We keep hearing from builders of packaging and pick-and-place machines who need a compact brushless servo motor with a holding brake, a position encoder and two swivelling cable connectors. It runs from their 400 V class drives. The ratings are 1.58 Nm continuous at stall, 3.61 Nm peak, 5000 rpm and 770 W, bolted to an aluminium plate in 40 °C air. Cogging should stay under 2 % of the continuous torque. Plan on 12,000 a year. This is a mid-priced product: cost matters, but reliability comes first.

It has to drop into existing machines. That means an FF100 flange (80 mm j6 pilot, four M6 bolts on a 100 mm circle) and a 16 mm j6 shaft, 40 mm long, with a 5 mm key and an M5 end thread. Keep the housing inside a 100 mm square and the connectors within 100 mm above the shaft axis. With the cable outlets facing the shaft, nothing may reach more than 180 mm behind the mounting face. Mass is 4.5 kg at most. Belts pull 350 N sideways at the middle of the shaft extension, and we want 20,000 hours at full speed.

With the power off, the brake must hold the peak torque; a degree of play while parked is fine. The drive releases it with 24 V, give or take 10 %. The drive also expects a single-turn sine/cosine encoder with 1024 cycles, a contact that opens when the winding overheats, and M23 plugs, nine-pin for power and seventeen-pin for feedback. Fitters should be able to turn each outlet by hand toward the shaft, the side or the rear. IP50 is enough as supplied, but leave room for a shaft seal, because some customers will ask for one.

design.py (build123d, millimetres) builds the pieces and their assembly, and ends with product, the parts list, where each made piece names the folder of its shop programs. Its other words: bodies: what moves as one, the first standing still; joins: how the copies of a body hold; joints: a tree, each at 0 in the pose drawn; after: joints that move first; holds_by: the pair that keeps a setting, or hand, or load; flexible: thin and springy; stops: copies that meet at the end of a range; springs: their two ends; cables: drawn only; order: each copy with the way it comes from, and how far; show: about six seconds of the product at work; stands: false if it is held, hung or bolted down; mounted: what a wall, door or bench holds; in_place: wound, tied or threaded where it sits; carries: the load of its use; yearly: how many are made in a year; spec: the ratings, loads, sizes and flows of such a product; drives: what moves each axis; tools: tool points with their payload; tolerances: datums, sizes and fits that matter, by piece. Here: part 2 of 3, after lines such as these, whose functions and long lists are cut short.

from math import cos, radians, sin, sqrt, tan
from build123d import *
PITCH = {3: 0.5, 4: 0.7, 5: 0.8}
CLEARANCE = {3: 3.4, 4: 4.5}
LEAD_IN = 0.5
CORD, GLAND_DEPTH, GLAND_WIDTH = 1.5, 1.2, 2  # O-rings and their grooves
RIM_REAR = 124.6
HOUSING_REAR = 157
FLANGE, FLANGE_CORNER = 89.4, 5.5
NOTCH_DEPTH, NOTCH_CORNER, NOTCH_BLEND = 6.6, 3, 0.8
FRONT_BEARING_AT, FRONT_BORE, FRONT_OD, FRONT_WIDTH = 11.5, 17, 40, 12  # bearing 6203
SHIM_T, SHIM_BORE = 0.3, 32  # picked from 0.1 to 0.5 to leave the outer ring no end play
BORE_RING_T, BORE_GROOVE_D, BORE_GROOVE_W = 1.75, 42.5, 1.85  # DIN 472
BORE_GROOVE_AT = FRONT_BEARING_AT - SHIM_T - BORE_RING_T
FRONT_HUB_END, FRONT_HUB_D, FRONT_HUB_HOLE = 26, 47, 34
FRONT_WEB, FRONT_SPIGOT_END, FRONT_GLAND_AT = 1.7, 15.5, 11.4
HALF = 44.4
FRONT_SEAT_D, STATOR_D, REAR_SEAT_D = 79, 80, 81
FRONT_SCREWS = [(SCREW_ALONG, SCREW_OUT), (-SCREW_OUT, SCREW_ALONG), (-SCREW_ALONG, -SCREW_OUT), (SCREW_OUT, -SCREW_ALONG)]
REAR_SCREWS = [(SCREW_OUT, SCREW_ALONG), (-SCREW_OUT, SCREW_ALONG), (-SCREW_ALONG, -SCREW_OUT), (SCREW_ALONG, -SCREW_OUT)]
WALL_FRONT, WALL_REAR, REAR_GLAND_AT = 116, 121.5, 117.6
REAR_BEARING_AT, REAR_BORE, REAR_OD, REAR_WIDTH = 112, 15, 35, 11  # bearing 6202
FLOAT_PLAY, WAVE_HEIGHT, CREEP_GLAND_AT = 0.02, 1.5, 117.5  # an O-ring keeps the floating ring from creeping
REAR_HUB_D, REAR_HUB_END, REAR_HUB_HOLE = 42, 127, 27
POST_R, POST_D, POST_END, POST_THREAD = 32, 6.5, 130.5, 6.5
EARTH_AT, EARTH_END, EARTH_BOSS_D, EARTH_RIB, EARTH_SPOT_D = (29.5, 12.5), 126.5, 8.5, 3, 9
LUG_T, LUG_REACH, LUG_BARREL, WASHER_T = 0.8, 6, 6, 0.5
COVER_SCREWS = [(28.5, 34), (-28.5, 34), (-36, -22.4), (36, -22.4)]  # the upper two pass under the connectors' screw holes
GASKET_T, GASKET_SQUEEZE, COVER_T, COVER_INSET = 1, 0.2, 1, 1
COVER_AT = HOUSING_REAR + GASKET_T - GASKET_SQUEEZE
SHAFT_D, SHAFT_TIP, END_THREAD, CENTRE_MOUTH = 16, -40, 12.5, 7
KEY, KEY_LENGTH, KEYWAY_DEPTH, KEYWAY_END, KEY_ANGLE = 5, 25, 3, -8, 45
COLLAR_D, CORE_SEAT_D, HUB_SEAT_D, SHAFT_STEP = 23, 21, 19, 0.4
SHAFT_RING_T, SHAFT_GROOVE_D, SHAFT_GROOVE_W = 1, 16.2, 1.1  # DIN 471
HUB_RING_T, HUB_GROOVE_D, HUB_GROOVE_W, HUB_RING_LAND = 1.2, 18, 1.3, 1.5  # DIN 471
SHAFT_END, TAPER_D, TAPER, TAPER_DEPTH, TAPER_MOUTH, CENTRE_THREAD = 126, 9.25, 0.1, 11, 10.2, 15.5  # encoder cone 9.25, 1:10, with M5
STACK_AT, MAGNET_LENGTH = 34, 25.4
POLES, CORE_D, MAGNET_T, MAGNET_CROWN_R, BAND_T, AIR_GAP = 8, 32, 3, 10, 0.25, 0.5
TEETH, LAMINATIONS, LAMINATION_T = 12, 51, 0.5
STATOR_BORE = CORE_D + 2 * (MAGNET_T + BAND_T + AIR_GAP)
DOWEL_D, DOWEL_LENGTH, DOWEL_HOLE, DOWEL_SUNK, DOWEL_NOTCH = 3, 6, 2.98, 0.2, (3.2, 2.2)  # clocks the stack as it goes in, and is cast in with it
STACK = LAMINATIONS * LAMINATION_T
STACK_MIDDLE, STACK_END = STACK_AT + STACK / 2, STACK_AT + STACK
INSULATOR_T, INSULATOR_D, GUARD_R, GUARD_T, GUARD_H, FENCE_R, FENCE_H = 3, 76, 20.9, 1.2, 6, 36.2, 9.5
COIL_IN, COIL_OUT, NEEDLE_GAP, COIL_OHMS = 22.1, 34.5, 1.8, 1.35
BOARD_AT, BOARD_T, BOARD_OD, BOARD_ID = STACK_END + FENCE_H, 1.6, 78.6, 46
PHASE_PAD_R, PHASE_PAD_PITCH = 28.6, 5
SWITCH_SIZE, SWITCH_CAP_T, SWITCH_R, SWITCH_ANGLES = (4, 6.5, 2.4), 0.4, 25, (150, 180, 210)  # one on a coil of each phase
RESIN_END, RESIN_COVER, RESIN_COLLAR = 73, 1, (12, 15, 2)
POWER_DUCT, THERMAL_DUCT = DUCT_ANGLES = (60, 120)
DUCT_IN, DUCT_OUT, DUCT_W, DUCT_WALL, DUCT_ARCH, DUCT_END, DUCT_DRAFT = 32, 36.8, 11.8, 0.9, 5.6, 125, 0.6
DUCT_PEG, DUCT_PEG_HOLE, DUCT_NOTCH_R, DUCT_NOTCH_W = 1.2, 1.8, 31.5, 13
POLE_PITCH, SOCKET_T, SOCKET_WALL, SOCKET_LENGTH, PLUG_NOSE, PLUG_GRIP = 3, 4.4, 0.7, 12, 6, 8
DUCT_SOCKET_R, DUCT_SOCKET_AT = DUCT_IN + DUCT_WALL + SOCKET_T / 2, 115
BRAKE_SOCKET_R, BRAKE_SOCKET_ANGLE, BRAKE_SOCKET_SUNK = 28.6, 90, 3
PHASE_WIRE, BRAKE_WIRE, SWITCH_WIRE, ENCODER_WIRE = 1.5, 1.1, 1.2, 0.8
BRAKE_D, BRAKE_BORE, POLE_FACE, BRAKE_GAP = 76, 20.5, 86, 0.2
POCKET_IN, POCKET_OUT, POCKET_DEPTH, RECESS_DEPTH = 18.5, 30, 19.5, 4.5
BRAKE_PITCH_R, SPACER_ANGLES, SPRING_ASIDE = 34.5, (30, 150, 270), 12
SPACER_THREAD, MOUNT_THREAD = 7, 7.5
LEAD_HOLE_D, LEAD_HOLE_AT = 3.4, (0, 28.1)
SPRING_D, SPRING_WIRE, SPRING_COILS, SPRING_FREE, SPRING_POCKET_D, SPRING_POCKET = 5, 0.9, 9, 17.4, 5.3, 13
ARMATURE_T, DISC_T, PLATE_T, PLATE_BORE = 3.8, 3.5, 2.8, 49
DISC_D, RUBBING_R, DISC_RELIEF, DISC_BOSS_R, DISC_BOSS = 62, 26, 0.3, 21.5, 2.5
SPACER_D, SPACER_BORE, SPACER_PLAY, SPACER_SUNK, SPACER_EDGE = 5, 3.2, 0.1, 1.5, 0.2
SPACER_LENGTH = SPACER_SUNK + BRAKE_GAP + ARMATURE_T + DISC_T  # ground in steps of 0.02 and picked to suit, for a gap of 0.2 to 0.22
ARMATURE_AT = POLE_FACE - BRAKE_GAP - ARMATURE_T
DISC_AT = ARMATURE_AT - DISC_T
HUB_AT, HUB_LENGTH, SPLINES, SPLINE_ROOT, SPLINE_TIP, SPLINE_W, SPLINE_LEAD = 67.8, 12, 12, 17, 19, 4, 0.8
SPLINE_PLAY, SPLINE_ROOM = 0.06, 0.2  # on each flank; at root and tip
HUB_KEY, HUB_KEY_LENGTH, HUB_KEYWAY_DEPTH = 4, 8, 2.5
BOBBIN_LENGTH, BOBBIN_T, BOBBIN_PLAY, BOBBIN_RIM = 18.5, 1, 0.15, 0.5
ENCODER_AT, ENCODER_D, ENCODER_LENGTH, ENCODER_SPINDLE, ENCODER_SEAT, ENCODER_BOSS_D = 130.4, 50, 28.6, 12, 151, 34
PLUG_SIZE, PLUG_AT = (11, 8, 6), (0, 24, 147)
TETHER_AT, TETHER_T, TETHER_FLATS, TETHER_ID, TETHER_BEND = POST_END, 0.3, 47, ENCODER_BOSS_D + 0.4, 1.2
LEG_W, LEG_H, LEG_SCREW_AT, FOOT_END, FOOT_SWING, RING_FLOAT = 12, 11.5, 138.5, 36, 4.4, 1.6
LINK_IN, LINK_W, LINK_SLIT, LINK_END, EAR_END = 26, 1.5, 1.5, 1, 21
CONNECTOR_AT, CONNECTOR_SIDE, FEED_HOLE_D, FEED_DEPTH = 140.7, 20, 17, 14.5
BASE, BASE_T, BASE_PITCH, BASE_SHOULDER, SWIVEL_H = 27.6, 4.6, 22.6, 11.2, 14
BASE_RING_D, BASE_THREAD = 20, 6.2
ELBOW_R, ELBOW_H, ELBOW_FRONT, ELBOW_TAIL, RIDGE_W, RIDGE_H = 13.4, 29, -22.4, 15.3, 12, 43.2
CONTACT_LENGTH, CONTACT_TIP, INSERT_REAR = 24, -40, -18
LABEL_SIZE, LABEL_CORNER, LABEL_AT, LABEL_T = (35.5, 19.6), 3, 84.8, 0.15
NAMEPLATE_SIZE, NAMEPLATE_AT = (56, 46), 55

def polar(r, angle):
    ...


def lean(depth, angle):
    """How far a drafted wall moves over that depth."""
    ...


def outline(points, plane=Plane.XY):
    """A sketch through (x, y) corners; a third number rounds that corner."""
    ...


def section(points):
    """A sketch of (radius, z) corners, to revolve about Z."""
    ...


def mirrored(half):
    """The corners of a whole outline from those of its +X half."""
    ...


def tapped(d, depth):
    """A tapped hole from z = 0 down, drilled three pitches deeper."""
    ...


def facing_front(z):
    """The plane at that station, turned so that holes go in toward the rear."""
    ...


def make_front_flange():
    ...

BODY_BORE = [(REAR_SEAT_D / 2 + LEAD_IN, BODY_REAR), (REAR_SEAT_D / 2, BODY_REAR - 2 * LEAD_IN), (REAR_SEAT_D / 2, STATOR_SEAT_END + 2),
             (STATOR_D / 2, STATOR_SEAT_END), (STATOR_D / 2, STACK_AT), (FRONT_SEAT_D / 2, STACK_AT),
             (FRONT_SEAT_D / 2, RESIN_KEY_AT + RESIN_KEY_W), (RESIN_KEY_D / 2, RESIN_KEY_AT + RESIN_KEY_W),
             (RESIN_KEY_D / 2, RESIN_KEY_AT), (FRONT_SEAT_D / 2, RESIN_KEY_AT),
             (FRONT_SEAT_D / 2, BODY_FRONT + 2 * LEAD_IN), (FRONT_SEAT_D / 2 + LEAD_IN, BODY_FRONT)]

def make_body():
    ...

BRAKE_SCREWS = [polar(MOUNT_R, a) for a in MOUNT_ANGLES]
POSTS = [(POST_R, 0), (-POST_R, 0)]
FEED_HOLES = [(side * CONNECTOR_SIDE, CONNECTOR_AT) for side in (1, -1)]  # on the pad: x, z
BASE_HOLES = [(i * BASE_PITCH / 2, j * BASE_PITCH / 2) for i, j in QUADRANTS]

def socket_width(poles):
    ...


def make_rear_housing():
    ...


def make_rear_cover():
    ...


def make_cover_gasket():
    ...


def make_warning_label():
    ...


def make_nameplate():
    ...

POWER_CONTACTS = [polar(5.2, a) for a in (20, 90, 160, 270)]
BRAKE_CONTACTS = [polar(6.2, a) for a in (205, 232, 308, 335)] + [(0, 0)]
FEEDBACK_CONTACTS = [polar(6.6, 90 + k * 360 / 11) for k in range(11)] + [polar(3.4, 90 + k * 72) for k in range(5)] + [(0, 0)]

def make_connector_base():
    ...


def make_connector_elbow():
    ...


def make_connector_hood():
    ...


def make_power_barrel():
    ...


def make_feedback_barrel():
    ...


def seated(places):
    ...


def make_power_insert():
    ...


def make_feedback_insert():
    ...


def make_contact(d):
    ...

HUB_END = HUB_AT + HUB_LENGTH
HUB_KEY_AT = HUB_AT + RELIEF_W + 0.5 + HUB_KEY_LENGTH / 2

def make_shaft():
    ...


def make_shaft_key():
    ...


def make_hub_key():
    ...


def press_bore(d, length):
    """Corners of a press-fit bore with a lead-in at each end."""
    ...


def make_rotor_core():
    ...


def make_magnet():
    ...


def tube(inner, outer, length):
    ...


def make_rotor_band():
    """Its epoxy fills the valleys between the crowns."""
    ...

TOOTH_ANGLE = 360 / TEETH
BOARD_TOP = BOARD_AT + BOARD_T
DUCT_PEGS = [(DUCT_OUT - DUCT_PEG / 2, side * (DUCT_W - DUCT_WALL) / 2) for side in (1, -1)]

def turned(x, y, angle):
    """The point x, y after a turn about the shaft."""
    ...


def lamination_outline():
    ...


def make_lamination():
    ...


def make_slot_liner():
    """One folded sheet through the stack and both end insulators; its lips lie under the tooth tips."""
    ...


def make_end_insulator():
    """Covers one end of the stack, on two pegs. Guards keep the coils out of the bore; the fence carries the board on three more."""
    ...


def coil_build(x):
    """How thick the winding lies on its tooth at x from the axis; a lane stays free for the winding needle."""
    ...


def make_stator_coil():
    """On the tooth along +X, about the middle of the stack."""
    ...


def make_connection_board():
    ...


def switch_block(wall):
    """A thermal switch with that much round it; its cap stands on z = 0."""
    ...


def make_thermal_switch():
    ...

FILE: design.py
def make_switch_cap():
    """Reinforced insulation between the winding and the low-voltage thermal circuit; it is sealed onto the two leads."""
    with BuildPart() as cap:
        add(switch_block(SWITCH_CAP_T))
        add(switch_block(0), mode=Mode.SUBTRACT)
        with Locations((0, 0, SWITCH_LEAD_H)):
            Cylinder(SWITCH_WIRE / 2, 2 * SWITCH_SIZE[1], rotation=(90, 0, 0), mode=Mode.SUBTRACT)
    return cap.part


def duct_hollows():
    """Three grooves that grip the leads, and the socket's seat."""
    with BuildPart() as hollows:
        with BuildSketch(Plane.YZ.offset(DUCT_SOCKET_R - PHASE_WIRE / 2)):
            with Locations((0, BOARD_TOP)):
                with GridLocations(POLE_PITCH, 0, 3, 1):
                    Rectangle(PHASE_WIRE, DUCT_END - BOARD_TOP, align=(Align.CENTER, Align.MIN))
        extrude(amount=SOCKET_T, taper=-DUCT_DRAFT)
        with BuildSketch(Plane.YZ.offset(DUCT_IN + DUCT_WALL)):
            with Locations((0, DUCT_SOCKET_AT)):
                Rectangle(socket_width(3) + 0.1, 2 * SOCKET_LENGTH, align=(Align.CENTER, Align.MIN))
        extrude(amount=2 * SOCKET_T, taper=-DUCT_DRAFT)
    return hollows.part


def make_lead_duct():
    """Along +X. It stands on the board on two legs, between which the leads come in, and carries them past the brake to their socket."""
    half, inner, arch = DUCT_W / 2, DUCT_W / 2 - DUCT_WALL - 0.1, BOARD_TOP + DUCT_ARCH
    side = [(inner, arch), (inner, BOARD_TOP), (half, BOARD_TOP), (half, DUCT_END - 2), (half - 0.3, DUCT_END)]
    with BuildPart() as duct:
        extrude(outline(mirrored(side), Plane.YZ.offset(DUCT_OUT)), amount=DUCT_OUT - DUCT_IN, dir=(-1, 0, 0), taper=DUCT_DRAFT)
        with Locations([(x, y, BOARD_TOP + 0.2) for x, y in DUCT_PEGS]):
            Box(DUCT_PEG, DUCT_WALL, BOARD_T, align=(Align.CENTER, Align.CENTER, Align.MAX))
        add(duct_hollows(), mode=Mode.SUBTRACT)
    return duct.part


def plug_nose(poles, key):
    """The nose's section; key, +1 or -1, is the side on which one corner is cut off, so that a plug fits its own socket only, one way round."""
    x, y = SOCKET_T / 2 - SOCKET_WALL, key * (socket_width(poles) / 2 - SOCKET_WALL)
    return outline([(-x, -y), (x, -y), (x, y - key), (x - 1, y), (-x, y)], Plane.XY.offset(SOCKET_LENGTH))


def make_socket(poles, key):
    """Its leads come in at z = 0; the plug's latch catches in the window on its +X side."""
    with BuildPart() as socket:
        Box(SOCKET_T, socket_width(poles), SOCKET_LENGTH, align=(Align.CENTER, Align.CENTER, Align.MIN))
        chamfer(socket.edges().group_by(Axis.Z)[-1], 0.4)
        extrude(plug_nose(poles, key), amount=PLUG_NOSE, dir=(0, 0, -1), mode=Mode.SUBTRACT)
        with Locations((SOCKET_T / 2, 0, SOCKET_LENGTH - 2.5)):
            Box(SOCKET_T, 2.4, 2, mode=Mode.SUBTRACT)
    return socket.part


def make_plug(poles, key):
    """In its socket's coordinates."""
    face, catch = SOCKET_T / 2 - SOCKET_WALL, SOCKET_LENGTH - 1.6
    with BuildPart() as plug:
        with Locations((0, 0, SOCKET_LENGTH)):
            Box(SOCKET_T, socket_width(poles), PLUG_GRIP, align=(Align.CENTER, Align.CENTER, Align.MIN))
        extrude(plug_nose(poles, key), amount=PLUG_NOSE, dir=(0, 0, -1))
        chamfer(plug.edges().group_by(Axis.Z)[0], 0.3)
        extrude(outline([(face, catch - 1.6), (face + 0.4, catch - 0.3), (face + 0.4, catch), (face, catch)], Plane.XZ), amount=1, both=True)
    return plug.part


INSULATOR_PLACES = [Pos(0, 0, STACK_AT) * Rot(180, 0, 0), Pos(0, 0, STACK_END)]
LINER_PLACES = [Rot(0, 0, (k + 0.5) * TOOTH_ANGLE) * Pos(0, 0, STACK_AT - INSULATOR_T) for k in range(TEETH)]
COIL_PLACES = [Rot(0, 0, k * TOOTH_ANGLE) * Pos(0, 0, STACK_MIDDLE) for k in range(TEETH)]
DOWEL_PLACE = Pos(0, DOWEL_SUNK - HALF, STACK_MIDDLE) * Rot(-90, 0, 0)
SWITCH_AT, SWITCH_LEAD_H = STACK_END + INSULATOR_T + coil_build(SWITCH_R), SWITCH_CAP_T + SWITCH_SIZE[2] / 2
SWITCH_PLACES = [Rot(0, 0, angle) * Pos(SWITCH_R, 0, SWITCH_AT) * Rot(0, -TOOTH_ANGLE / 2, 0) for angle in SWITCH_ANGLES]
DUCT_PLACES = [Rot(0, 0, angle) for angle in DUCT_ANGLES]


def make_winding_resin(insulator, liner, coil, duct):
    """Cast under vacuum in the body, round a core: it fills the slots, covers the board's joints, bonds to the bore and leads the heat there."""
    skin, nose, front = STATOR_BORE / 2 + 0.1, STACK_AT - GUARD_H - RESIN_COVER, STACK_AT - FENCE_H
    bore = [(REAR_SEAT_D / 2, RESIN_END), *(corner for corner in BODY_BORE if front < corner[1] < RESIN_END), (FRONT_SEAT_D / 2, front)]
    with BuildPart() as resin:
        revolve(section([(skin, nose), (skin, RESIN_END), *bore, (COIL_OUT - 2, front), (FRONT_HUB_D / 2 + 1, nose)]), Axis.Z)
        with BuildSketch(Plane.XY.offset(RESIN_END)):
            with PolarLocations(DUCT_IN, len(DUCT_ANGLES), POWER_DUCT, THERMAL_DUCT - POWER_DUCT, endpoint=True):
                RectangleRounded(*RESIN_COLLAR[:2], 2)
        extrude(amount=RESIN_COLLAR[2], taper=5)
        extrude(Pos(0, 0, STACK_AT) * lamination_outline(), amount=STACK, mode=Mode.SUBTRACT)
        add(Pos(0, 0, BOARD_AT) * tube(BOARD_ID, BOARD_OD, BOARD_T), mode=Mode.SUBTRACT)
        for part, places in ((insulator, INSULATOR_PLACES), (liner, LINER_PLACES), (coil, COIL_PLACES), (switch_block(SWITCH_CAP_T), SWITCH_PLACES),
                             (duct, DUCT_PLACES), (make_dowel(), [DOWEL_PLACE])):
            add([place * part for place in places], mode=Mode.SUBTRACT)
    return resin.part


# ---------------------------------------------------------------- Brake

SPACERS = [polar(BRAKE_PITCH_R, a) for a in SPACER_ANGLES]
SPRINGS = [polar(BRAKE_PITCH_R, a + side * SPRING_ASIDE) for a in SPACER_ANGLES for side in (-1, 1)]
BRAKE_LENGTH = WALL_FRONT - POLE_FACE
SPRING_FITTED = SPRING_POCKET + BRAKE_GAP
SOCKET_SEAT = (socket_width(2), SOCKET_T + 0.1)  # a slot: between its centres, and wide


def brake_outline():
    """Two notches let the lead ducts pass."""
    with BuildSketch() as sketch:
        Circle(BRAKE_D / 2)
        with PolarLocations(DUCT_NOTCH_R, len(DUCT_ANGLES), POWER_DUCT, THERMAL_DUCT - POWER_DUCT, endpoint=True):
            Rectangle(DUCT_NOTCH_W, DUCT_NOTCH_W, align=(Align.MIN, Align.CENTER), mode=Mode.SUBTRACT)
        fillet(sketch.vertices().filter_by(lambda v: v.Y > 1), 1.2)
    return sketch.face()


def make_brake_body():
    """The magnet body, pole face at z = 0; its recess centres it on the bearing hub."""
    seat, floor = REAR_HUB_D / 2, BRAKE_LENGTH - RECESS_DEPTH
    with BuildPart() as body:
        extrude(brake_outline(), amount=BRAKE_LENGTH)
        revolve(section([(0, 0), (BRAKE_BORE / 2, 0), (BRAKE_BORE / 2, floor), (seat, floor), (seat, BRAKE_LENGTH - LEAD_IN), (seat + LEAD_IN, BRAKE_LENGTH),
                         (0, BRAKE_LENGTH)]), Axis.Z, mode=Mode.SUBTRACT)
        add(tube(2 * POCKET_IN, 2 * POCKET_OUT, POCKET_DEPTH), mode=Mode.SUBTRACT)
        with Locations((*LEAD_HOLE_AT, BRAKE_LENGTH)):
            Hole(LEAD_HOLE_D / 2, depth=BRAKE_LENGTH - POCKET_DEPTH)
        with BuildSketch(Plane.XY.offset(BRAKE_LENGTH)):
            with Locations(polar(BRAKE_SOCKET_R, BRAKE_SOCKET_ANGLE)):
                SlotCenterToCenter(*SOCKET_SEAT)
        extrude(amount=-BRAKE_SOCKET_SUNK, mode=Mode.SUBTRACT)
        with Locations([Pos(x, y) * facing_front(0) for x, y in SPRINGS]):
            Hole(SPRING_POCKET_D / 2, depth=SPRING_POCKET)
        with Locations([Pos(x, y) * facing_front(0) for x, y in SPACERS]):
            Hole((SPACER_D + SPACER_PLAY) / 2, depth=SPACER_SUNK)
            add(tapped(3, SPACER_THREAD), mode=Mode.SUBTRACT)
        with Locations([(x, y, BRAKE_LENGTH) for x, y in BRAKE_SCREWS]):
            add(tapped(3, MOUNT_THREAD), mode=Mode.SUBTRACT)
    return body.part


BOBBIN_DRAFT = lean(BOBBIN_LENGTH, 0.55)
BOBBIN_IN, BOBBIN_OUT = POCKET_IN + BOBBIN_PLAY + BOBBIN_DRAFT, POCKET_OUT - BOBBIN_PLAY
BOBBIN_LEAN = lean(BOBBIN_OUT - BOBBIN_IN - BOBBIN_T, 2)
WINDING_R = BOBBIN_OUT - BOBBIN_RIM
GATE_FLAT = Plane.XZ.offset(WINDING_R)


def bobbin_channel(outer):
    """The room for the winding, out to that radius."""
    barrel_r = BOBBIN_IN + BOBBIN_T
    rise = BOBBIN_T + BOBBIN_LEAN - lean(outer - barrel_r, 2)
    return section([(barrel_r, BOBBIN_T + BOBBIN_LEAN), (outer, rise), (outer, BOBBIN_LENGTH - rise), (barrel_r, BOBBIN_LENGTH - BOBBIN_T - BOBBIN_LEAN)])


def make_brake_bobbin():
    with BuildPart() as bobbin:
        revolve(section([(BOBBIN_IN, 0), (BOBBIN_OUT, 0), (BOBBIN_OUT, BOBBIN_LENGTH), (BOBBIN_IN - BOBBIN_DRAFT, BOBBIN_LENGTH)]), Axis.Z)
        revolve(bobbin_channel(BOBBIN_OUT + 1), Axis.Z, mode=Mode.SUBTRACT)
        with BuildSketch(Plane.XY.offset(BOBBIN_LENGTH / 2)):
            SlotCenterPoint((0, BOBBIN_OUT), LEAD_HOLE_AT, LEAD_HOLE_D)
        extrude(amount=BOBBIN_LENGTH, mode=Mode.SUBTRACT)
        # a flat on the flanges, level with the winding, keeps the gate's vestige off the pocket's wall
        split(bisect_by=GATE_FLAT, keep=Keep.BOTTOM)
    return bobbin.part


def make_brake_coil():
    with BuildPart() as coil:
        revolve(bobbin_channel(WINDING_R), Axis.Z)
    return coil.part


def make_brake_spring():
    return tube(SPRING_D - 2 * SPRING_WIRE, SPRING_D, SPRING_FITTED)


def make_armature():
    """Its three reamed holes slide on the spacers and take the braking torque."""
    with BuildPart() as armature:
        extrude(brake_outline(), amount=ARMATURE_T)
        Hole(BRAKE_BORE / 2)
        with Locations(SPACERS):
            Hole((SPACER_D + SPACER_PLAY) / 2)
    return armature.part


def make_brake_plate():
    with BuildPart() as plate:
        extrude(brake_outline(), amount=PLATE_T)
        Hole(PLATE_BORE / 2)
        with Locations(SPACERS):
            Hole(CLEARANCE[3] / 2)
    return plate.part


def make_brake_spacer():
    with BuildPart() as spacer:
        add(tube(SPACER_BORE, SPACER_D, SPACER_LENGTH))
        chamfer(spacer.edges().filter_by(GeomType.CIRCLE).group_by(SortBy.RADIUS)[-1], SPACER_EDGE)
    return spacer.part


def spline_outline(play=0.0, room=0.0):
    with BuildSketch() as sketch:
        Circle(SPLINE_ROOT + room)
        with PolarLocations(SPLINE_ROOT, SPLINES):
            Rectangle(2 * SPLINE_W, SPLINE_W + 2 * play)
        Circle(SPLINE_TIP + room, mode=Mode.INTERSECT)
        fillet(sketch.vertices(), 0.4)
    return sketch.face()


def disc_blank(stock):
    """Only the rim rubs; its two faces carry that stock. The boss stands forward, wholly on the hub's teeth, and leads them in."""
    web, rim, back, mouth = RUBBING_R - DISC_RELIEF, RUBBING_R + stock, HUB_END - DISC_AT, SPLINE_ROOT + SPLINE_ROOM + SPLINE_LEAD
    with BuildPart() as disc:
        revolve(section([(mouth - 2, 2 - DISC_BOSS), (mouth, -DISC_BOSS), (DISC_BOSS_R, -DISC_BOSS), (DISC_BOSS_R + 1.5, DISC_RELIEF), (web, DISC_RELIEF),
                         (rim, -stock), (DISC_D / 2, -stock), (DISC_D / 2, DISC_T + stock), (rim, DISC_T + stock), (web, DISC_T - DISC_RELIEF),
                         (DISC_BOSS_R + 1, DISC_T - DISC_RELIEF), (DISC_BOSS_R - 1, back), (mouth - 2, back)]), Axis.Z)
        extrude(spline_outline(SPLINE_PLAY, SPLINE_ROOM), amount=DISC_T, both=True, mode=Mode.SUBTRACT)
    return disc.part


def make_friction_disc():
    return disc_blank(0)


def hub_keyway():
    with BuildSketch() as sketch:
        Rectangle(HUB_KEY + 0.04, HUB_SEAT_D / 2 - HUB_KEYWAY_DEPTH + HUB_KEY + 0.4, align=(Align.CENTER, Align.MIN))
        fillet(sketch.vertices(), 0.5)
    return sketch.face()


def hub_blank():
    """The teeth's rear ends are bevelled to find the disc."""
    low = HUB_LENGTH - SPLINE_LEAD
    with BuildPart() as blank:
        extrude(spline_outline(), amount=HUB_LENGTH)
        revolve(section([(SPLINE_ROOT + 0.6, HUB_LENGTH), (SPLINE_TIP - 0.3, low), (SPLINE_TIP + 1, low), (SPLINE_TIP + 1, HUB_LENGTH)]), Axis.Z, mode=Mode.SUBTRACT)
    return blank.part


def make_brake_hub():
    """A light press fit, which the keyed wall bears; the key takes the torque and a ring holds the hub on."""
    with BuildPart() as hub:
        add(hub_blank())
        revolve(section([(0, 0), *press_bore(HUB_SEAT_D, HUB_LENGTH), (0, HUB_LENGTH)]), Axis.Z, mode=Mode.SUBTRACT)
        extrude(hub_keyway(), amount=HUB_LENGTH, mode=Mode.SUBTRACT)
    return hub.part


# ---------------------------------------------------------------- Encoder

LEG_IN = ENCODER_D / 2
LEG_SCREWS = [Pos(0, side * LEG_IN, LEG_SCREW_AT) * Rot(-90 * side, 0, 0) for side in (1, -1)]


def tether_frame():
    """The flat of the coupling: a ring with two ears, from each of which a link runs along Y to a foot."""
    flat, link_out, foot = TETHER_FLATS / 2, LINK_IN + LINK_W, LEG_W / 2
    corner, foot_in = lean(flat, 22.5), link_out + LINK_SLIT
    half = [(corner, -flat), (link_out, -EAR_END, 2), (link_out, LINK_END, 0.6), (foot_in, LINK_END, 0.6), (foot_in, -foot, 1), (FOOT_END, -foot, 1),
            (FOOT_END, foot, 1), (LINK_IN, foot, 1), (LINK_IN, -corner, 1), (flat, -corner, 1), (flat, corner), (corner, flat)]
    return outline([*half, *((-x, -y, *radius) for x, y, *radius in half)])


def make_encoder_tether():
    """A stator coupling: two leaf legs go to the encoder and give along Y, two links go to the feet on the posts and give along X.
    Feet, links and ring lie in one plane, which makes it stiff in turning. The slots in the feet let the encoder be aligned to the rotor."""
    root, outer, tight, wide = TETHER_FLATS / 2 - 1, LEG_IN + TETHER_T, TETHER_BEND, TETHER_BEND + TETHER_T
    leg = [(root, 0), (outer, 0, wide), (outer, LEG_H), (LEG_IN, LEG_H), (LEG_IN, TETHER_T, tight), (root, TETHER_T)]
    with BuildPart() as tether:
        extrude(tether_frame(), amount=TETHER_T)
        strip = extrude(section(leg), amount=LEG_W / 2, both=True, mode=Mode.PRIVATE)
        with PolarLocations(0, len(LEG_SCREWS), start_angle=90):
            add(strip)
        with Locations((0, 0, LEG_SCREW_AT - TETHER_AT)):
            Cylinder(CLEARANCE[3] / 2, 2 * ENCODER_D, rotation=(90, 0, 0), mode=Mode.SUBTRACT)
        with BuildSketch():
            SlotCenterToCenter(RING_FLOAT, TETHER_ID, rotation=90)  # the encoder's boss locates the ring along X
            with Locations(POSTS):
                SlotCenterToCenter(FOOT_SWING, CLEARANCE[3], rotation=90)
        extrude(amount=TETHER_T, mode=Mode.SUBTRACT)
    return tether.part


def spindle_corners(play=0.0):
    """The encoder's shaft with the collar of its bearings."""
    r = ENCODER_SPINDLE / 2 + play
    front, rear = ENCODER_AT + 4 - play, ENCODER_AT + 12 + play
    return [(r, ENCODER_AT), (r, front), (r + 2, front), (r + 2, rear), (r, rear), (r, ENCODER_SEAT + 3)]


def make_encoder_body():
    r, end, step = ENCODER_D / 2, ENCODER_AT + ENCODER_LENGTH, ENCODER_AT + 1
    with BuildPart() as body:
        revolve(section([*spindle_corners(0.05), (13, end), (r, end, 1.5), (r, step + 12), (r - 0.8, step + 12), (r - 0.8, step), (ENCODER_BOSS_D / 2, step),
                         (ENCODER_BOSS_D / 2, ENCODER_AT)]), Axis.Z)
        with Locations(LEG_SCREWS):
            Cylinder(3, 2, align=(Align.CENTER, Align.CENTER, Align.MAX))
            Hole(3 / 2, depth=7)
        with Locations(PLUG_AT):
            Box(*PLUG_SIZE, mode=Mode.SUBTRACT)
    return body.part


def make_encoder_shaft():
    tip = SHAFT_END - TAPER_DEPTH + 1
    with BuildPart() as shaft:
        revolve(section([(2.7, tip), ((TAPER_D - TAPER * (SHAFT_END - tip)) / 2, tip), ((TAPER_D + TAPER * (ENCODER_AT - SHAFT_END)) / 2, ENCODER_AT),
                         *spindle_corners(), (4.5, ENCODER_SEAT + 3), (4.5, ENCODER_SEAT), (2.7, ENCODER_SEAT)]), Axis.Z)
    return shaft.part


def make_encoder_plug():
    with BuildPart() as plug:
        Box(*PLUG_SIZE)
    return plug.part


# ---------------------------------------------------------------- Standard parts


def make_cap_screw(d, length):
    head, socket = {3: (5.5, 2.5), 4: (7, 3), 5: (8.5, 4)}[d]
    with BuildPart() as screw:
        revolve(section([(0, -length), (0.38 * d, -length), (d / 2, 0.12 * d - length), (d / 2, 0), (head / 2, 0), (head / 2, 0.9 * d),
                         (head / 2 - 0.1 * d, d), (0, d)]), Axis.Z)
        with BuildSketch(Plane.XY.offset(d)):
            RegularPolygon(socket / 2, 6, major_radius=False)
        extrude(amount=-0.55 * d, mode=Mode.SUBTRACT)
    return screw.part


def make_button_screw(d, length):
    head, height, socket = {3: (5.7, 1.65, 2), 4: (7.6, 2.2, 2.5)}[d]
    with BuildPart() as screw:
        with BuildSketch(Plane.XZ):
            with BuildLine():
                Polyline((0.3 * head, height), (0, height), (0, -length), (0.38 * d, -length), (d / 2, 0.12 * d - length), (d / 2, 0), (head / 2, 0),
                         (head / 2, 0.15 * height))
                RadiusArc((head / 2, 0.15 * height), (0.3 * head, height), -0.6 * head)
            make_face()
        revolve(axis=Axis.Z)
        with BuildSketch(Plane.XY.offset(height)):
            RegularPolygon(socket / 2, 6, major_radius=False)
        extrude(amount=-0.6 * height, mode=Mode.SUBTRACT)
    return screw.part


def make_dowel():
    with BuildPart() as dowel:
        Cylinder(DOWEL_D / 2, DOWEL_LENGTH, align=(Align.CENTER, Align.CENTER, Align.MIN))
        chamfer(dowel.edges().filter_by(GeomType.CIRCLE), 0.3)
    return dowel.part


def make_bearing_rings(bore, outside, width):
    """The inner and the outer ring of a bearing with two seals and C3 play; balls and seals count to the outer one."""
    track = bore + 0.32 * (outside - bore)
    with BuildPart() as outer:
        add(tube(track + 0.1, outside, width))
        chamfer(outer.edges().filter_by(GeomType.CIRCLE).group_by(SortBy.RADIUS)[-1], 0.3)
    return tube(bore, track, width), outer.part


def make_circlip(groove_d, width, thickness, inside):
    """As it sits in its groove: the lugs reach in from a bore's groove and out from a shaft's."""
    r, way = groove_d / 2, -1 if inside else 1
    with BuildPart() as ring:
        with BuildSketch():
            Circle(max(r, r + way * width))
            Circle(min(r, r + way * width), mode=Mode.SUBTRACT)
            lugs = [(side * 1.05 * width, sqrt((r + way * 0.85 * width) ** 2 - (1.05 * width) ** 2)) for side in (1, -1)]
            with Locations(lugs):
                Circle(0.7 * width)
                Circle(0.32 * width, mode=Mode.SUBTRACT)
            with Locations((0, r)):
                Rectangle(0.8 * width, 4 * width, mode=Mode.SUBTRACT)
        extrude(amount=thickness)
    return ring.part


def make_wave_spring(outer=34.4, inner=28.4, thickness=0.4, waves=3, preload=0.2):
    """Presses on the rear bearing's outer ring. It is 2.5 high when free, and drawn only a little higher than its gap."""
    swing = (WAVE_HEIGHT + preload - thickness) / 2
    with BuildPart() as spring:
        for half in (0, 180):
            loft([Rot(0, 0, a) * Pos(0, 0, swing * (1 + cos(radians(waves * a))) - preload)
                  * section([(inner / 2, 0), (outer / 2, 0), (outer / 2, thickness), (inner / 2, thickness)]) for a in range(half, half + 181, 10)])
    return spring.part


def make_o_ring(bore):
    with BuildPart() as ring:
        Torus((bore + CORD) / 2, CORD / 2)
    return ring.part


def make_lock_washer():
    """DIN 6797 A 4.3, pressed flat."""
    with BuildPart() as washer:
        with BuildSketch():
            Circle(4)
            Circle(4.3 / 2, mode=Mode.SUBTRACT)
            with PolarLocations(4, 8):
                Rectangle(2, 1.2, mode=Mode.SUBTRACT)
        extrude(amount=WASHER_T)
    return washer.part


def make_earth_lug():
    """A right-angle ring terminal for M4."""
    with BuildPart() as lug:
        with BuildSketch():
            Circle(4)
            with Locations((0, 4)):
                Rectangle(3.4, 6)
            Circle(4.3 / 2, mode=Mode.SUBTRACT)
        extrude(amount=LUG_T)
        with BuildSketch():
            with Locations((0, LUG_REACH)):
                Circle(1.7)
        extrude(amount=LUG_BARREL)
    return lug.part


# ---------------------------------------------------------------- Wiring

AXIS_HEIGHT = FLANGE / 2
ALONG, UP, ACROSS = (0, 0, 1), (0, 1, 0), (-1, 0, 0)
LUG_ANGLE = 20
BRAKE_SOCKET_AT = WALL_FRONT - BRAKE_SOCKET_SUNK
PHASE_SOCKET, THERMAL_SOCKET = (place * Pos(DUCT_SOCKET_R, 0, DUCT_SOCKET_AT) for place in DUCT_PLACES)
BRAKE_SOCKET = Rot(0, 0, BRAKE_SOCKET_ANGLE) * Pos(BRAKE_SOCKET_R, 0, BRAKE_SOCKET_AT)


def world(x, y, z):
    """A point of the motor's frame in the product's."""
    return [z, x, y + AXIS_HEIGHT]


def lead(d, colour, fixed, body=None, turning=()):
    """A lead through stops, (point, direction) in the motor's frame: first those on the frame, then those that turn with a connector."""
    return {"d": d, "finish": f"{colour} plastic",
            "through": [[on, world(*at), [way[2], way[0], way[1]]] for on, stops in (("frame", fixed), (body, turning)) for at, way in stops]}


def pigtail(d, colour, route, side, contact):
    """A lead along route, then up the connector on that side to a contact."""
    x, y, z, bend = side * CONNECTOR_SIDE + contact[0], HALF + ELBOW_H + contact[1], CONNECTOR_AT + 0.8 * contact[1], 5.5
    riser = side * CONNECTOR_SIDE + 0.85 * contact[0]
    turning = [((riser, y - bend, z), UP), ((x, y, z - bend), (0, 0, -1)), ((x, y, CONNECTOR_AT + CONTACT_TIP + CONTACT_LENGTH), (0, 0, -1))]
    return lead(d, colour, [*route, ((riser, HALF - 2, z), UP)], "power connector" if side > 0 else "feedback connector", turning)


def stop(angle, point, way=ALONG):
    """A stop that is given as (outward, across, along) at that angle round the shaft."""
    return (*turned(*point[:2], angle), point[2]), (*turned(*way[:2], angle), way[2])


def up_duct(angle, pole, d):
    """From the board's top, through the duct's arch and along a groove to the socket."""
    across = pole * POLE_PITCH
    return [stop(angle, (DUCT_IN - 2, 1.4 * across, BOARD_TOP + d / 2), (1, -0.3 * pole, 0)), stop(angle, (DUCT_SOCKET_R, across, BOARD_TOP + DUCT_ARCH)),
            stop(angle, (DUCT_SOCKET_R, across, DUCT_SOCKET_AT))]


def from_plug(angle, pole):
    return [stop(angle, (DUCT_SOCKET_R, pole * POLE_PITCH, DUCT_SOCKET_AT + SOCKET_LENGTH + PLUG_GRIP))]

def thermal_leads():
    """The three switches lie in series; both ends come up inside the board and cross it to their duct."""
    r, z, end = SWITCH_R - SWITCH_LEAD_H * sin(radians(TOOTH_ANGLE / 2)), SWITCH_AT + SWITCH_LEAD_H * cos(radians(TOOTH_ANGLE / 2)), SWITCH_SIZE[1] / 2
    (first, middle, last), onward, back, inner = SWITCH_ANGLES, (0, 1, 0), (0, -1, 0), BOARD_ID / 2 - 1.4
    links = [[stop(a, (r, end, z), onward), stop(b, (r, -end, z), onward)] for a, b in ((first, middle), (middle, last))]
    near = [stop(first, (r, -end, z), back), stop(THERMAL_DUCT + 13, (inner + 0.4, 0, BOARD_AT - 0.4), (-0.3, -0.6, 0.7)),
            stop(THERMAL_DUCT + 8, (BOARD_ID / 2 + 0.5, 0, BOARD_TOP + 0.9), (1, -0.1, 0.2)), *up_duct(THERMAL_DUCT, 1, SWITCH_WIRE)]
    far = [stop(last, (r, end, z), onward), stop(last + 19, (inner + 1, 0, BOARD_AT - 1.2), (-0.6, 0.3, 0.7)),
           stop(last + 10, (inner, 0, BOARD_TOP), back), *(stop(a, (inner, 0, BOARD_TOP), back) for a in (middle + 10, first + 10)),
           stop(first - 10, (inner - 0.8, 0, BOARD_TOP + 0.6), back), stop(THERMAL_DUCT, (inner - 0.4, 0, BOARD_TOP + 0.8), (0.3, -1, 0)),
           *up_duct(THERMAL_DUCT, -1, SWITCH_WIRE)]
    return [lead(SWITCH_WIRE, "yellow", route) for route in (near, *links, far)]


def leads():
    found = thermal_leads()
    for pole, contact, colour in zip((-1, 0, 1), POWER_CONTACTS, ("brown", "black", "blue")):
        pad = stop(POWER_DUCT, (PHASE_PAD_R - 1, pole * PHASE_PAD_PITCH, BOARD_TOP + PHASE_WIRE / 2), (1, -0.3 * pole, 0))
        found += [lead(PHASE_WIRE, colour, [pad, *up_duct(POWER_DUCT, pole, PHASE_WIRE)]), pigtail(PHASE_WIRE, colour, from_plug(POWER_DUCT, pole), 1, contact)]
    lug = (EARTH_AT[0] - LUG_REACH * sin(radians(LUG_ANGLE)), EARTH_AT[1] + LUG_REACH * cos(radians(LUG_ANGLE)), EARTH_END + WASHER_T + LUG_BARREL)
    found.append(pigtail(PHASE_WIRE, "green", [(lug, ALONG), ((lug[0] - 2.5, lug[1] + 6, lug[2] + 8), UP), ((CONNECTOR_SIDE + 3, 33, CONNECTOR_AT - 1), (-0.4, 1, -0.4))],
                         1, POWER_CONTACTS[3]))
    for side, contact, colour in zip((-1, 1), BRAKE_CONTACTS[1:3], ("red", "white")):
        x, y, plug = side * BRAKE_WIRE * 0.55, LEAD_HOLE_AT[1], BRAKE_SOCKET_AT + SOCKET_LENGTH + PLUG_GRIP
        found.append(lead(BRAKE_WIRE, colour, [((x, y, POLE_FACE + POCKET_DEPTH - BOBBIN_T - 0.1), ALONG), ((x, y, BRAKE_SOCKET_AT), ALONG)]))
        route = [((side * POLE_PITCH / 2, BRAKE_SOCKET_R, plug), ALONG), ((7 + side, 30.5, plug + 6 - 0.7 * side), (1, 0.4, 0)),
                 ((13.5 + side, 34, plug + 5 - 0.7 * side), (1, 0.9 - 0.2 * side, 0))]
        found.append(pigtail(BRAKE_WIRE, colour, route, 1, contact))
    for pole, contact in zip((1, -1), FEEDBACK_CONTACTS[12:14]):
        found.append(pigtail(SWITCH_WIRE, "yellow", from_plug(THERMAL_DUCT, pole), -1, contact))
    for k, pin in enumerate((1, 2, 3, 4, 5, 6, 11, 12)):
        x, y, z = PLUG_AT[0] + 2 * (k % 4) - 3, PLUG_AT[1] + PLUG_SIZE[1] / 2, PLUG_AT[2] + (1.2 if k < 4 else -1.2)
        contact, arch = FEEDBACK_CONTACTS[pin - 1], y + 2.8 + 0.85 * (k % 4)
        route = [((x, y, z), UP), ((x - 3.6, arch, z), ACROSS), ((5 - CONNECTOR_SIDE + 0.6 * contact[0], arch + 0.4, CONNECTOR_AT + 3 + 0.4 * contact[1]), (-1, 0.2, -0.4))]
        found.append(pigtail(ENCODER_WIRE, "white", route, -1, contact))
    return found


if __name__ == "__main__":
    motor = Pos(0, 0, AXIS_HEIGHT) * Plane.YZ.location
    rotor = motor * Rot(0, 0, KEY_ANGLE)
    power, feedback = (Pos(z, x, AXIS_HEIGHT + HALF) for x, z in FEED_HOLES)

    lamination, insulator, liner, coil = make_lamination(), make_end_insulator(), make_slot_liner(), make_stator_coil()
    switch, cap, duct = make_thermal_switch(), make_switch_cap(), make_lead_duct()
    magnet, spring, spacer, warning = make_magnet(), make_brake_spring(), make_brake_spacer(), make_warning_label()
    front_inner, front_outer = make_bearing_rings(FRONT_BORE, FRONT_OD, FRONT_WIDTH)
    rear_inner, rear_outer = make_bearing_rings(REAR_BORE, REAR_OD, REAR_WIDTH)
    base, elbow, hood, base_ring = make_connector_base(), make_connector_elbow(), make_connector_hood(), make_o_ring(BASE_RING_D)
    thick_pin, thin_pin = make_contact(2), make_contact(1)
    housing_screw, brake_screw, plate_screw = make_cap_screw(4, 12), make_cap_screw(3, 12), make_button_screw(3, 16)
    cover_screw, base_screw, tether_screw = make_button_screw(4, 8), make_button_screw(3, 10), make_button_screw(3, 5)

    assembly = Compound(children=[
        motor * make_body(),  # Body-1
        motor * make_front_flange(),  # Front flange-1
        motor * make_rear_housing(),  # Rear housing-1
        motor * Pos(0, 0, HOUSING_REAR - GASKET_SQUEEZE / 2) * make_cover_gasket(),  # Cover gasket-1
        motor * Pos(0, 0, COVER_AT) * make_rear_cover(),  # Rear cover-1
        motor * Pos(0, 0, FRONT_GLAND_AT + GLAND_WIDTH / 2) * make_o_ring(FRONT_SEAT_D - 2 * CORD),  # Front O-ring-1
        motor * Pos(0, 0, REAR_GLAND_AT + GLAND_WIDTH / 2) * make_o_ring(REAR_SEAT_D - 2 * CORD),  # Rear O-ring-1
        *[motor * Pos(x, y) * facing_front(NOTCH_DEPTH) * housing_screw for x, y in FRONT_SCREWS],  # Housing screw
        *[motor * Pos(x, y, RIM_REAR) * housing_screw for x, y in REAR_SCREWS],  # Housing screw
        *[motor * Pos(x, y, COVER_AT + COVER_T) * cover_screw for x, y in COVER_SCREWS],  # Cover screw
        *[Pos(LABEL_AT, side * HALF, AXIS_HEIGHT) * Rot(-90 * side, 0, 0) * warning for side in (-1, 1)],  # Warning label
        Pos(NAMEPLATE_AT, 0, AXIS_HEIGHT - HALF) * Rot(180, 0, 0) * make_nameplate(),  # Nameplate-1
        *[motor * Pos(0, 0, STACK_AT + k * LAMINATION_T) * lamination for k in range(LAMINATIONS)],  # Stator lamination
        *[motor * place * insulator for place in INSULATOR_PLACES],  # End insulator
        *[motor * place * liner for place in LINER_PLACES],  # Slot liner
        *[motor * place * coil for place in COIL_PLACES],  # Stator coil
        motor * DOWEL_PLACE * make_dowel(),  # Stator dowel-1
        *[motor * place * switch for place in SWITCH_PLACES],  # Thermal switch
        *[motor * place * cap for place in SWITCH_PLACES],  # Switch cap
        motor * Pos(0, 0, BOARD_AT) * make_connection_board(),  # Connection board-1
        *[motor * place * duct for place in DUCT_PLACES],  # Lead duct
        motor * make_winding_resin(insulator, liner, coil, duct),  # Winding resin-1
        motor * PHASE_SOCKET * make_socket(3, 1),  # Phase socket-1
        motor * PHASE_SOCKET * make_plug(3, 1),  # Phase plug-1
        motor * THERMAL_SOCKET * make_socket(3, -1),  # Thermal socket-1
        motor * THERMAL_SOCKET * make_plug(3, -1),  # Thermal plug-1
        motor * BRAKE_SOCKET * make_socket(2, 1),  # Brake socket-1
        motor * BRAKE_SOCKET * make_plug(2, 1),  # Brake plug-1
        rotor * make_shaft(),  # Shaft-1
        rotor * Pos(0, SHAFT_D / 2 - KEYWAY_DEPTH, SHAFT_TIP) * make_shaft_key(),  # Shaft key-1
        rotor * Pos(0, 0, STACK_AT) * make_rotor_core(),  # Rotor core-1
        *[rotor * Rot(0, 0, k * 360 / POLES) * Pos(0, 0, STACK_AT) * magnet for k in range(POLES)],  # Magnet
        rotor * Pos(0, 0, STACK_AT) * make_rotor_band(),  # Rotor band-1
        rotor * Pos(0, 0, FRONT_BEARING_AT) * front_inner,  # Front bearing inner ring-1
        motor * Pos(0, 0, FRONT_BEARING_AT) * front_outer,  # Front bearing outer ring-1
        motor * Pos(0, 0, FRONT_BEARING_AT - SHIM_T) * tube(SHIM_BORE, FRONT_OD - 0.1, SHIM_T),  # Bearing shim-1
        motor * Pos(0, 0, BORE_GROOVE_AT) * make_circlip(BORE_GROOVE_D, 3.6, BORE_RING_T, True),  # Bore retaining ring-1
        rotor * Pos(0, 0, FRONT_BEARING_AT - SHAFT_RING_T) * make_circlip(SHAFT_GROOVE_D, 2.3, SHAFT_RING_T, False),  # Shaft retaining ring-1
        rotor * Pos(0, 0, REAR_BEARING_AT) * rear_inner,  # Rear bearing inner ring-1
        motor * Pos(0, 0, REAR_BEARING_AT) * rear_outer,  # Rear bearing outer ring-1
        motor * Pos(0, 0, REAR_BEARING_AT + REAR_WIDTH) * make_wave_spring(),  # Wave spring-1
        motor * Pos(0, 0, CREEP_GLAND_AT + GLAND_WIDTH / 2) * make_o_ring(REAR_OD),  # Bearing O-ring-1
        rotor * Pos(0, HUB_SEAT_D / 2 - HUB_KEYWAY_DEPTH, HUB_KEY_AT) * make_hub_key(),  # Hub key-1
        rotor * Pos(0, 0, HUB_AT) * make_brake_hub(),  # Brake hub-1
        rotor * Pos(0, 0, HUB_END) * make_circlip(HUB_GROOVE_D, 2.5, HUB_RING_T, False),  # Hub retaining ring-1
        rotor * Pos(0, 0, DISC_AT) * make_friction_disc(),  # Friction disc-1
        motor * Pos(0, 0, POLE_FACE) * make_brake_body(),  # Brake body-1
        motor * Pos(0, 0, POLE_FACE + POCKET_DEPTH - BOBBIN_LENGTH) * make_brake_bobbin(),  # Brake bobbin-1
        motor * Pos(0, 0, POLE_FACE + POCKET_DEPTH - BOBBIN_LENGTH) * make_brake_coil(),  # Brake coil-1
        *[motor * Pos(x, y, POLE_FACE - BRAKE_GAP) * spring for x, y in SPRINGS],  # Brake spring
        motor * Pos(0, 0, ARMATURE_AT) * make_armature(),  # Armature-1
        *[motor * Pos(x, y, DISC_AT) * spacer for x, y in SPACERS],  # Brake spacer
        motor * Pos(0, 0, DISC_AT - PLATE_T) * make_brake_plate(),  # Brake plate-1
        *[motor * Pos(x, y) * facing_front(DISC_AT - PLATE_T) * plate_screw for x, y in SPACERS],  # Plate screw
        *[motor * Pos(x, y, WALL_REAR) * brake_screw for x, y in BRAKE_SCREWS],  # Brake screw
        motor * make_encoder_body(),  # Encoder body-1
        rotor * make_encoder_shaft(),  # Encoder shaft-1
        motor * Pos(*PLUG_AT) * make_encoder_plug(),  # Encoder plug-1
        rotor * Pos(0, 0, ENCODER_SEAT) * make_cap_screw(5, 50),  # Centre screw-1
        motor * Pos(0, 0, TETHER_AT) * make_encoder_tether(),  # Encoder tether-1
        *[motor * place * Pos(0, 0, TETHER_T) * tether_screw for place in LEG_SCREWS],  # Tether screw
        *[motor * Pos(x, y, POST_END + TETHER_T) * make_button_screw(3, 6) for x, y in POSTS],  # Post screw
        motor * Pos(*EARTH_AT, EARTH_END) * make_lock_washer(),  # Toothed lock washer-1
        motor * Pos(*EARTH_AT, EARTH_END + WASHER_T) * Rot(0, 0, LUG_ANGLE) * make_earth_lug(),  # Earth lug-1
        motor * Pos(*EARTH_AT, EARTH_END + WASHER_T + LUG_T) * cover_screw,  # Earth screw-1
        power * base,  # Power connector base-1
        power * elbow,  # Power connector elbow-1
        power * hood,  # Power connector hood-1
        power * make_power_barrel(),  # Power connector barrel-1
        power * make_power_insert(),  # Power connector insert-1
        *[power * place * thick_pin for place in seated(POWER_CONTACTS)],  # Power contact
        *[power * place * thin_pin for place in seated(BRAKE_CONTACTS)],  # Brake contact
        feedback * base,  # Feedback connector base-1
        feedback * elbow,  # Feedback connector elbow-1
        feedback * hood,  # Feedback connector hood-1
        feedback * make_feedback_barrel(),  # Feedback connector barrel-1
        feedback * make_feedback_insert(),  # Feedback connector insert-1
        *[feedback * place * thin_pin for place in seated(FEEDBACK_CONTACTS)],  # Feedback contact
        *[place * Pos(0, 0, GLAND_DEPTH / 2) * base_ring for place in (power, feedback)],  # Connector O-ring
        *[place * Pos(x, y, BASE_T) * base_screw for place in (power, feedback) for x, y in BASE_HOLES],  # Connector screw
    ])


def copies(name, count, first=1):
    return [f"{name}-{k}" for k in range(first, first + count)]


def put(names, way, travel):
    return {"put": [names] if isinstance(names, str) else names, "from": way, "travel": travel}


def thread(d, start, depth, way):
    return {"male": False, "d": d, "pitch": PITCH[d], "from": list(start), "to": [s + depth * w for s, w in zip(start, way)]}


FRONT, REAR, TOP, BOTTOM = [-1, 0, 0], [1, 0, 0], [0, 0, 1], [0, 0, -1]
POWER_UNIT = "M23 angled rotatable receptacle, 9 pin contacts, 630 V 30 A, with friction swivel"
FEEDBACK_UNIT = "M23 angled rotatable receptacle, 17 pin contacts, 125 V 7 A, with friction swivel"
ENCODER_UNIT = "optical sine/cosine encoder, single-turn, 1024 cycles, 7 to 12 V 80 mA, cone 9.25 with M5 screw"
SWITCH_UNIT = "bimetal thermal switch, opens at 140 C, 2.5 A, in a cap of reinforced insulation for 600 V windings (6 kV impulse), double-insulated leads"
INNER_PLUG = "3.0 pitch, 600 V 8.5 A, 150 C, keyed and latching"
SWIVEL_RANGE = [-25, 180]  # each receptacle turns 180 either way, but inward it soon meets the other
SHELL = ("elbow", "hood", "barrel", "insert")
POWER_HEAD = [*(f"Power connector {part}-1" for part in SHELL), *copies("Power contact", len(POWER_CONTACTS)), *copies("Brake contact", len(BRAKE_CONTACTS))]
FEEDBACK_HEAD = [*(f"Feedback connector {part}-1" for part in SHELL), *copies("Feedback contact", len(FEEDBACK_CONTACTS))]
SHEETS, COILS, MAGNETS = copies("Stator lamination", LAMINATIONS), copies("Stator coil", TEETH), copies("Magnet", POLES)
LINERS, DUCTS = copies("Slot liner", TEETH), copies("Lead duct", len(DUCT_ANGLES))
SWITCHES, CAPS = copies("Thermal switch", len(SWITCH_ANGLES)), copies("Switch cap", len(SWITCH_ANGLES))
BLACK = "#1e1e22 paint"

product = {
    "name": "Brushless servo motor with brake and encoder, 100 mm frame",
    "yearly": 12000,
    "pieces": {
        "Body": {"folder": "body", "material": "aluminium 6063-T6", "finish": BLACK},
        "Front flange": {"folder": "front_flange", "material": "aluminium A380", "finish": BLACK},
        "Rear housing": {"folder": "rear_housing", "material": "aluminium A380", "finish": BLACK},
        "Rear cover": {"folder": "rear_cover", "material": "steel DC01", "finish": BLACK},
        "Cover gasket": {"folder": "cover_gasket", "material": "rubber NBR", "finish": "black rubber"},
        "Lead duct": {"folder": "lead_duct", "material": "PBT-GF30 V0", "finish": "#e6e0cc plastic"},
        "Warning label": {"folder": "warning_label", "material": "PET", "finish": "white plastic"},
        "Nameplate": {"folder": "nameplate", "material": "PET", "finish": "light grey plastic"},
        # fully annealed strip; the phosphate coat is the weldable C5 insulation between the sheets
        "Stator lamination": {"folder": "stator_lamination", "material": "electrical steel M400-50A", "finish": "steel"},
        # PPS bears the winding's heat beyond the thermal switches' 140 C, and is UL 94 V-0 without an additive
        "End insulator": {"folder": "end_insulator", "material": "PPS-GF40", "finish": "#e6e0cc plastic"},
        # PEN film is rated to 155 C, above the thermal switches' 140 C
        "Slot liner": {"folder": "slot_liner", "material": "PEN", "finish": "#efe6c0 plastic"},
        "Connection board": {"folder": "connection_board", "material": "FR4", "finish": "green plastic"},
        "Shaft": {"folder": "shaft", "material": "steel C45", "finish": "steel"},
        "Rotor core": {"folder": "rotor_core", "material": "sintered steel", "finish": "steel"},
        "Brake hub": {"folder": "brake_hub", "material": "sintered steel", "finish": "steel"},
        "Brake body": {"folder": "brake_body", "material": "sintered steel", "finish": "blackened steel"},
        "Brake bobbin": {"folder": "brake_bobbin", "material": "PA6-GF30", "finish": "#e6e0cc plastic"},
        "Brake spring": {"folder": "brake_spring", "material": "spring steel", "finish": "steel"},
        "Armature": {"folder": "armature", "material": "mild steel S235", "finish": "blackened steel"},
        "Brake plate": {"folder": "brake_plate", "material": "mild steel S235", "finish": "blackened steel"},
        "Brake spacer": {"folder": "brake_spacer", "material": "free-cutting steel 11SMnPb30", "finish": "blackened steel"},
        "Friction disc": {"folder": "friction_disc", "material": "bakelite", "finish": "#5a4634 plastic"},
        "Encoder tether": {"folder": "encoder_tether", "material": "stainless spring steel 301", "finish": "stainless steel"},
        "Stator coil": {"bought": f"enamelled copper wire 0.45, class H, 142 turns, {COIL_OHMS} ohm", "material": "copper", "finish": "copper", "grams": 17.5},
        "Brake coil": {"bought": "enamelled copper wire 0.315, class H, 1280 turns, 44 ohm, 24 V 13 W", "material": "copper", "finish": "copper", "grams": 139},
        "Winding resin": {"bought": "epoxy potting resin, class H", "material": "resin", "finish": "black plastic", "grams": 100},
        "Thermal switch": {"bought": SWITCH_UNIT, "finish": "white plastic", "grams": 0.3},
        "Switch cap": {"bought": SWITCH_UNIT, "finish": "#efe6c0 plastic", "grams": 0.1},
        "Phase socket": {"bought": f"in-line socket, 3 poles, coding A, {INNER_PLUG}", "material": "PA6", "finish": "black plastic", "grams": 0.8},
        "Phase plug": {"bought": f"in-line plug, 3 poles, coding A, {INNER_PLUG}", "material": "PA6", "finish": "black plastic", "grams": 0.8},
        "Thermal socket": {"bought": f"in-line socket, 3 poles (2 loaded), coding B, {INNER_PLUG}", "material": "PA6", "finish": "white plastic", "grams": 0.7},
        "Thermal plug": {"bought": f"in-line plug, 3 poles (2 loaded), coding B, {INNER_PLUG}", "material": "PA6", "finish": "white plastic", "grams": 0.7},
        "Brake socket": {"bought": f"in-line socket, 2 poles, {INNER_PLUG}", "material": "PA6", "finish": "black plastic", "grams": 0.6},
        "Brake plug": {"bought": f"in-line plug, 2 poles, {INNER_PLUG}", "material": "PA6", "finish": "black plastic", "grams": 0.6},
        "Magnet": {"bought": "NdFeB crowned arc magnet N42SH, R10 over R16, 3 thick x 25.4", "finish": "nickel", "grams": 6},
        "Rotor band": {"bought": "aramid cord wetted with epoxy", "material": "aramid", "finish": "#c9b458 plastic", "grams": 2},
        "Front bearing inner ring": {"bought": "BEARING 6203"},
        "Front bearing outer ring": {"bought": "BEARING 6203"},
        "Rear bearing inner ring": {"bought": "BEARING 6202"},
        "Rear bearing outer ring": {"bought": "BEARING 6202"},
        "Bore retaining ring": {"bought": "circlip DIN 472 40 x 1.75", "material": "spring steel", "finish": "blackened steel", "grams": 5, "flexible": True},
        "Shaft retaining ring": {"bought": "circlip DIN 471 17 x 1", "material": "spring steel", "finish": "blackened steel", "grams": 1, "flexible": True},
        "Hub retaining ring": {"bought": "circlip DIN 471 19 x 1.2", "material": "spring steel", "finish": "blackened steel", "grams": 1.2, "flexible": True},
        "Bearing shim": {"bought": "bearing shim ring 32 x 40 x 0.3", "material": "spring steel", "finish": "steel", "grams": 1},
        "Wave spring": {"bought": "bearing wave washer 34.4 x 28.4 x 0.4, 2.5 high, 50 N at 1.5", "material": "spring steel", "finish": "blackened steel",
                        "grams": 1, "flexible": True},
        "Shaft key": {"bought": "parallel key DIN 6885 B 5 x 5 x 25", "material": "steel C45", "finish": "steel", "grams": 5},
        "Hub key": {"bought": "parallel key DIN 6885 A 4 x 4 x 8", "material": "steel C45", "finish": "steel", "grams": 1},
        "Encoder body": {"bought": ENCODER_UNIT, "finish": "aluminium", "grams": 160,
                         "threads": [thread(3, (0, side * LEG_IN, LEG_SCREW_AT), 6, (0, -side, 0)) for side in (1, -1)]},
        "Encoder shaft": {"bought": ENCODER_UNIT, "finish": "stainless steel", "grams": 28},
        "Encoder plug": {"bought": ENCODER_UNIT, "finish": "#1f6fd0 plastic", "grams": 1},
        "Power connector base": {"bought": POWER_UNIT, "material": "zinc", "finish": BLACK, "grams": 24},
        "Power connector elbow": {"bought": POWER_UNIT, "material": "zinc", "finish": BLACK, "grams": 28},
        "Power connector hood": {"bought": POWER_UNIT, "material": "zinc", "finish": BLACK, "grams": 30},
        "Power connector barrel": {"bought": POWER_UNIT, "material": "zinc", "finish": "nickel", "grams": 16},
        "Power connector insert": {"bought": POWER_UNIT, "material": "PA6", "finish": "#7a2a20 plastic", "grams": 5},
        "Power contact": {"bought": POWER_UNIT, "material": "brass", "finish": "brass", "grams": 0.6},
        "Brake contact": {"bought": POWER_UNIT, "material": "brass", "finish": "brass", "grams": 0.2},
        "Feedback connector base": {"bought": FEEDBACK_UNIT, "material": "zinc", "finish": BLACK, "grams": 24},
        "Feedback connector elbow": {"bought": FEEDBACK_UNIT, "material": "zinc", "finish": BLACK, "grams": 28},
        "Feedback connector hood": {"bought": FEEDBACK_UNIT, "material": "zinc", "finish": BLACK, "grams": 30},
        "Feedback connector barrel": {"bought": FEEDBACK_UNIT, "material": "zinc", "finish": "nickel", "grams": 16},
        "Feedback connector insert": {"bought": FEEDBACK_UNIT, "material": "PA6", "finish": "black plastic", "grams": 5},
        "Feedback contact": {"bought": FEEDBACK_UNIT, "material": "brass", "finish": "brass", "grams": 0.2},
        "Earth lug": {"bought": "right-angle ring terminal M4", "material": "copper", "finish": "tin", "grams": 0.6},
        "Toothed lock washer": {"bought": "toothed lock washer DIN 6797 A 4.3", "material": "spring steel", "finish": "zinc steel", "grams": 0.1},
        "Stator dowel": {"bought": "ISO2338 3x6"},
        "Front O-ring": {"bought": "ORING 76x1.5"},
        "Rear O-ring": {"bought": "ORING 78x1.5"},
        "Connector O-ring": {"bought": "ORING 20x1.5"},
        "Bearing O-ring": {"bought": "ORING 35x1.5"},
        # every screw but the earth screw is set with medium thread locker, which is no piece
        "Housing screw": {"bought": "ISO4762 M4x12", "finish": "blackened steel"},
        "Brake screw": {"bought": "ISO4762 M3x12"},
        "Plate screw": {"bought": "ISO7380 M3x16"},
        "Centre screw": {"bought": "ISO4762 M5x50"},
        "Cover screw": {"bought": "ISO7380 M4x8", "finish": "blackened steel"},
        "Earth screw": {"bought": "ISO7380 M4x8"},
        "Post screw": {"bought": "ISO7380 M3x6"},
        "Tether screw": {"bought": "ISO7380 M3x5"},
        "Connector screw": {"bought": "ISO7380 M3x10", "finish": "blackened steel"},
    },
    "bodies": {
        "frame": ["Body-1"],
        "rotor": ["Shaft-1", "Shaft key-1", "Rotor core-1", *MAGNETS, "Rotor band-1", "Front bearing inner ring-1", "Shaft retaining ring-1",
                  "Rear bearing inner ring-1", "Hub key-1", "Brake hub-1", "Hub retaining ring-1", "Friction disc-1", "Encoder shaft-1", "Centre screw-1"],
        "armature": ["Armature-1"],
        "power connector": POWER_HEAD,
        "feedback connector": FEEDBACK_HEAD,
    },
    "joins": [
        *([a, b, "weld"] for a, b in zip(SHEETS, SHEETS[1:])),  # four seams along the stack's grooves
        *([sheet, "Body-1", "press"] for sheet in SHEETS),  # the body is warmed and shrinks onto the stack
        ["Stator dowel-1", "Body-1", "press"],
        *([part, "Connection board-1", "solder"] for part in COILS),
        *([part, "Winding resin-1", "glue"] for part in (*COILS, *LINERS, *copies("End insulator", 2), *CAPS, *DUCTS, "Connection board-1", SHEETS[0], "Body-1")),
        *([f"{circuit} socket-1", seat, "glue"] for circuit, seat in zip(("Phase", "Thermal", "Brake"), (*DUCTS, "Brake body-1"))),
        *([f"{circuit} plug-1", f"{circuit} socket-1", "snap"] for circuit in ("Phase", "Thermal", "Brake")),
        *([part, "Body-1", "glue"] for part in (*copies("Warning label", 2), "Nameplate-1")),
        *([part, "Shaft-1", "press"] for part in ("Rotor core-1", "Brake hub-1", "Shaft key-1", "Hub key-1", "Front bearing inner ring-1", "Rear bearing inner ring-1")),
        *([part, "Rotor core-1", "glue"] for part in MAGNETS),
        *([part, "Rotor band-1", "glue"] for part in MAGNETS),
        ["Bore retaining ring-1", "Front flange-1", "snap"],
        ["Shaft retaining ring-1", "Shaft-1", "snap"],
        ["Hub retaining ring-1", "Shaft-1", "snap"],
        ["Front bearing outer ring-1", "Front flange-1", "press"],
        ["Brake bobbin-1", "Brake body-1", "glue"],
        ["Brake coil-1", "Brake bobbin-1", "linked"],
    ],
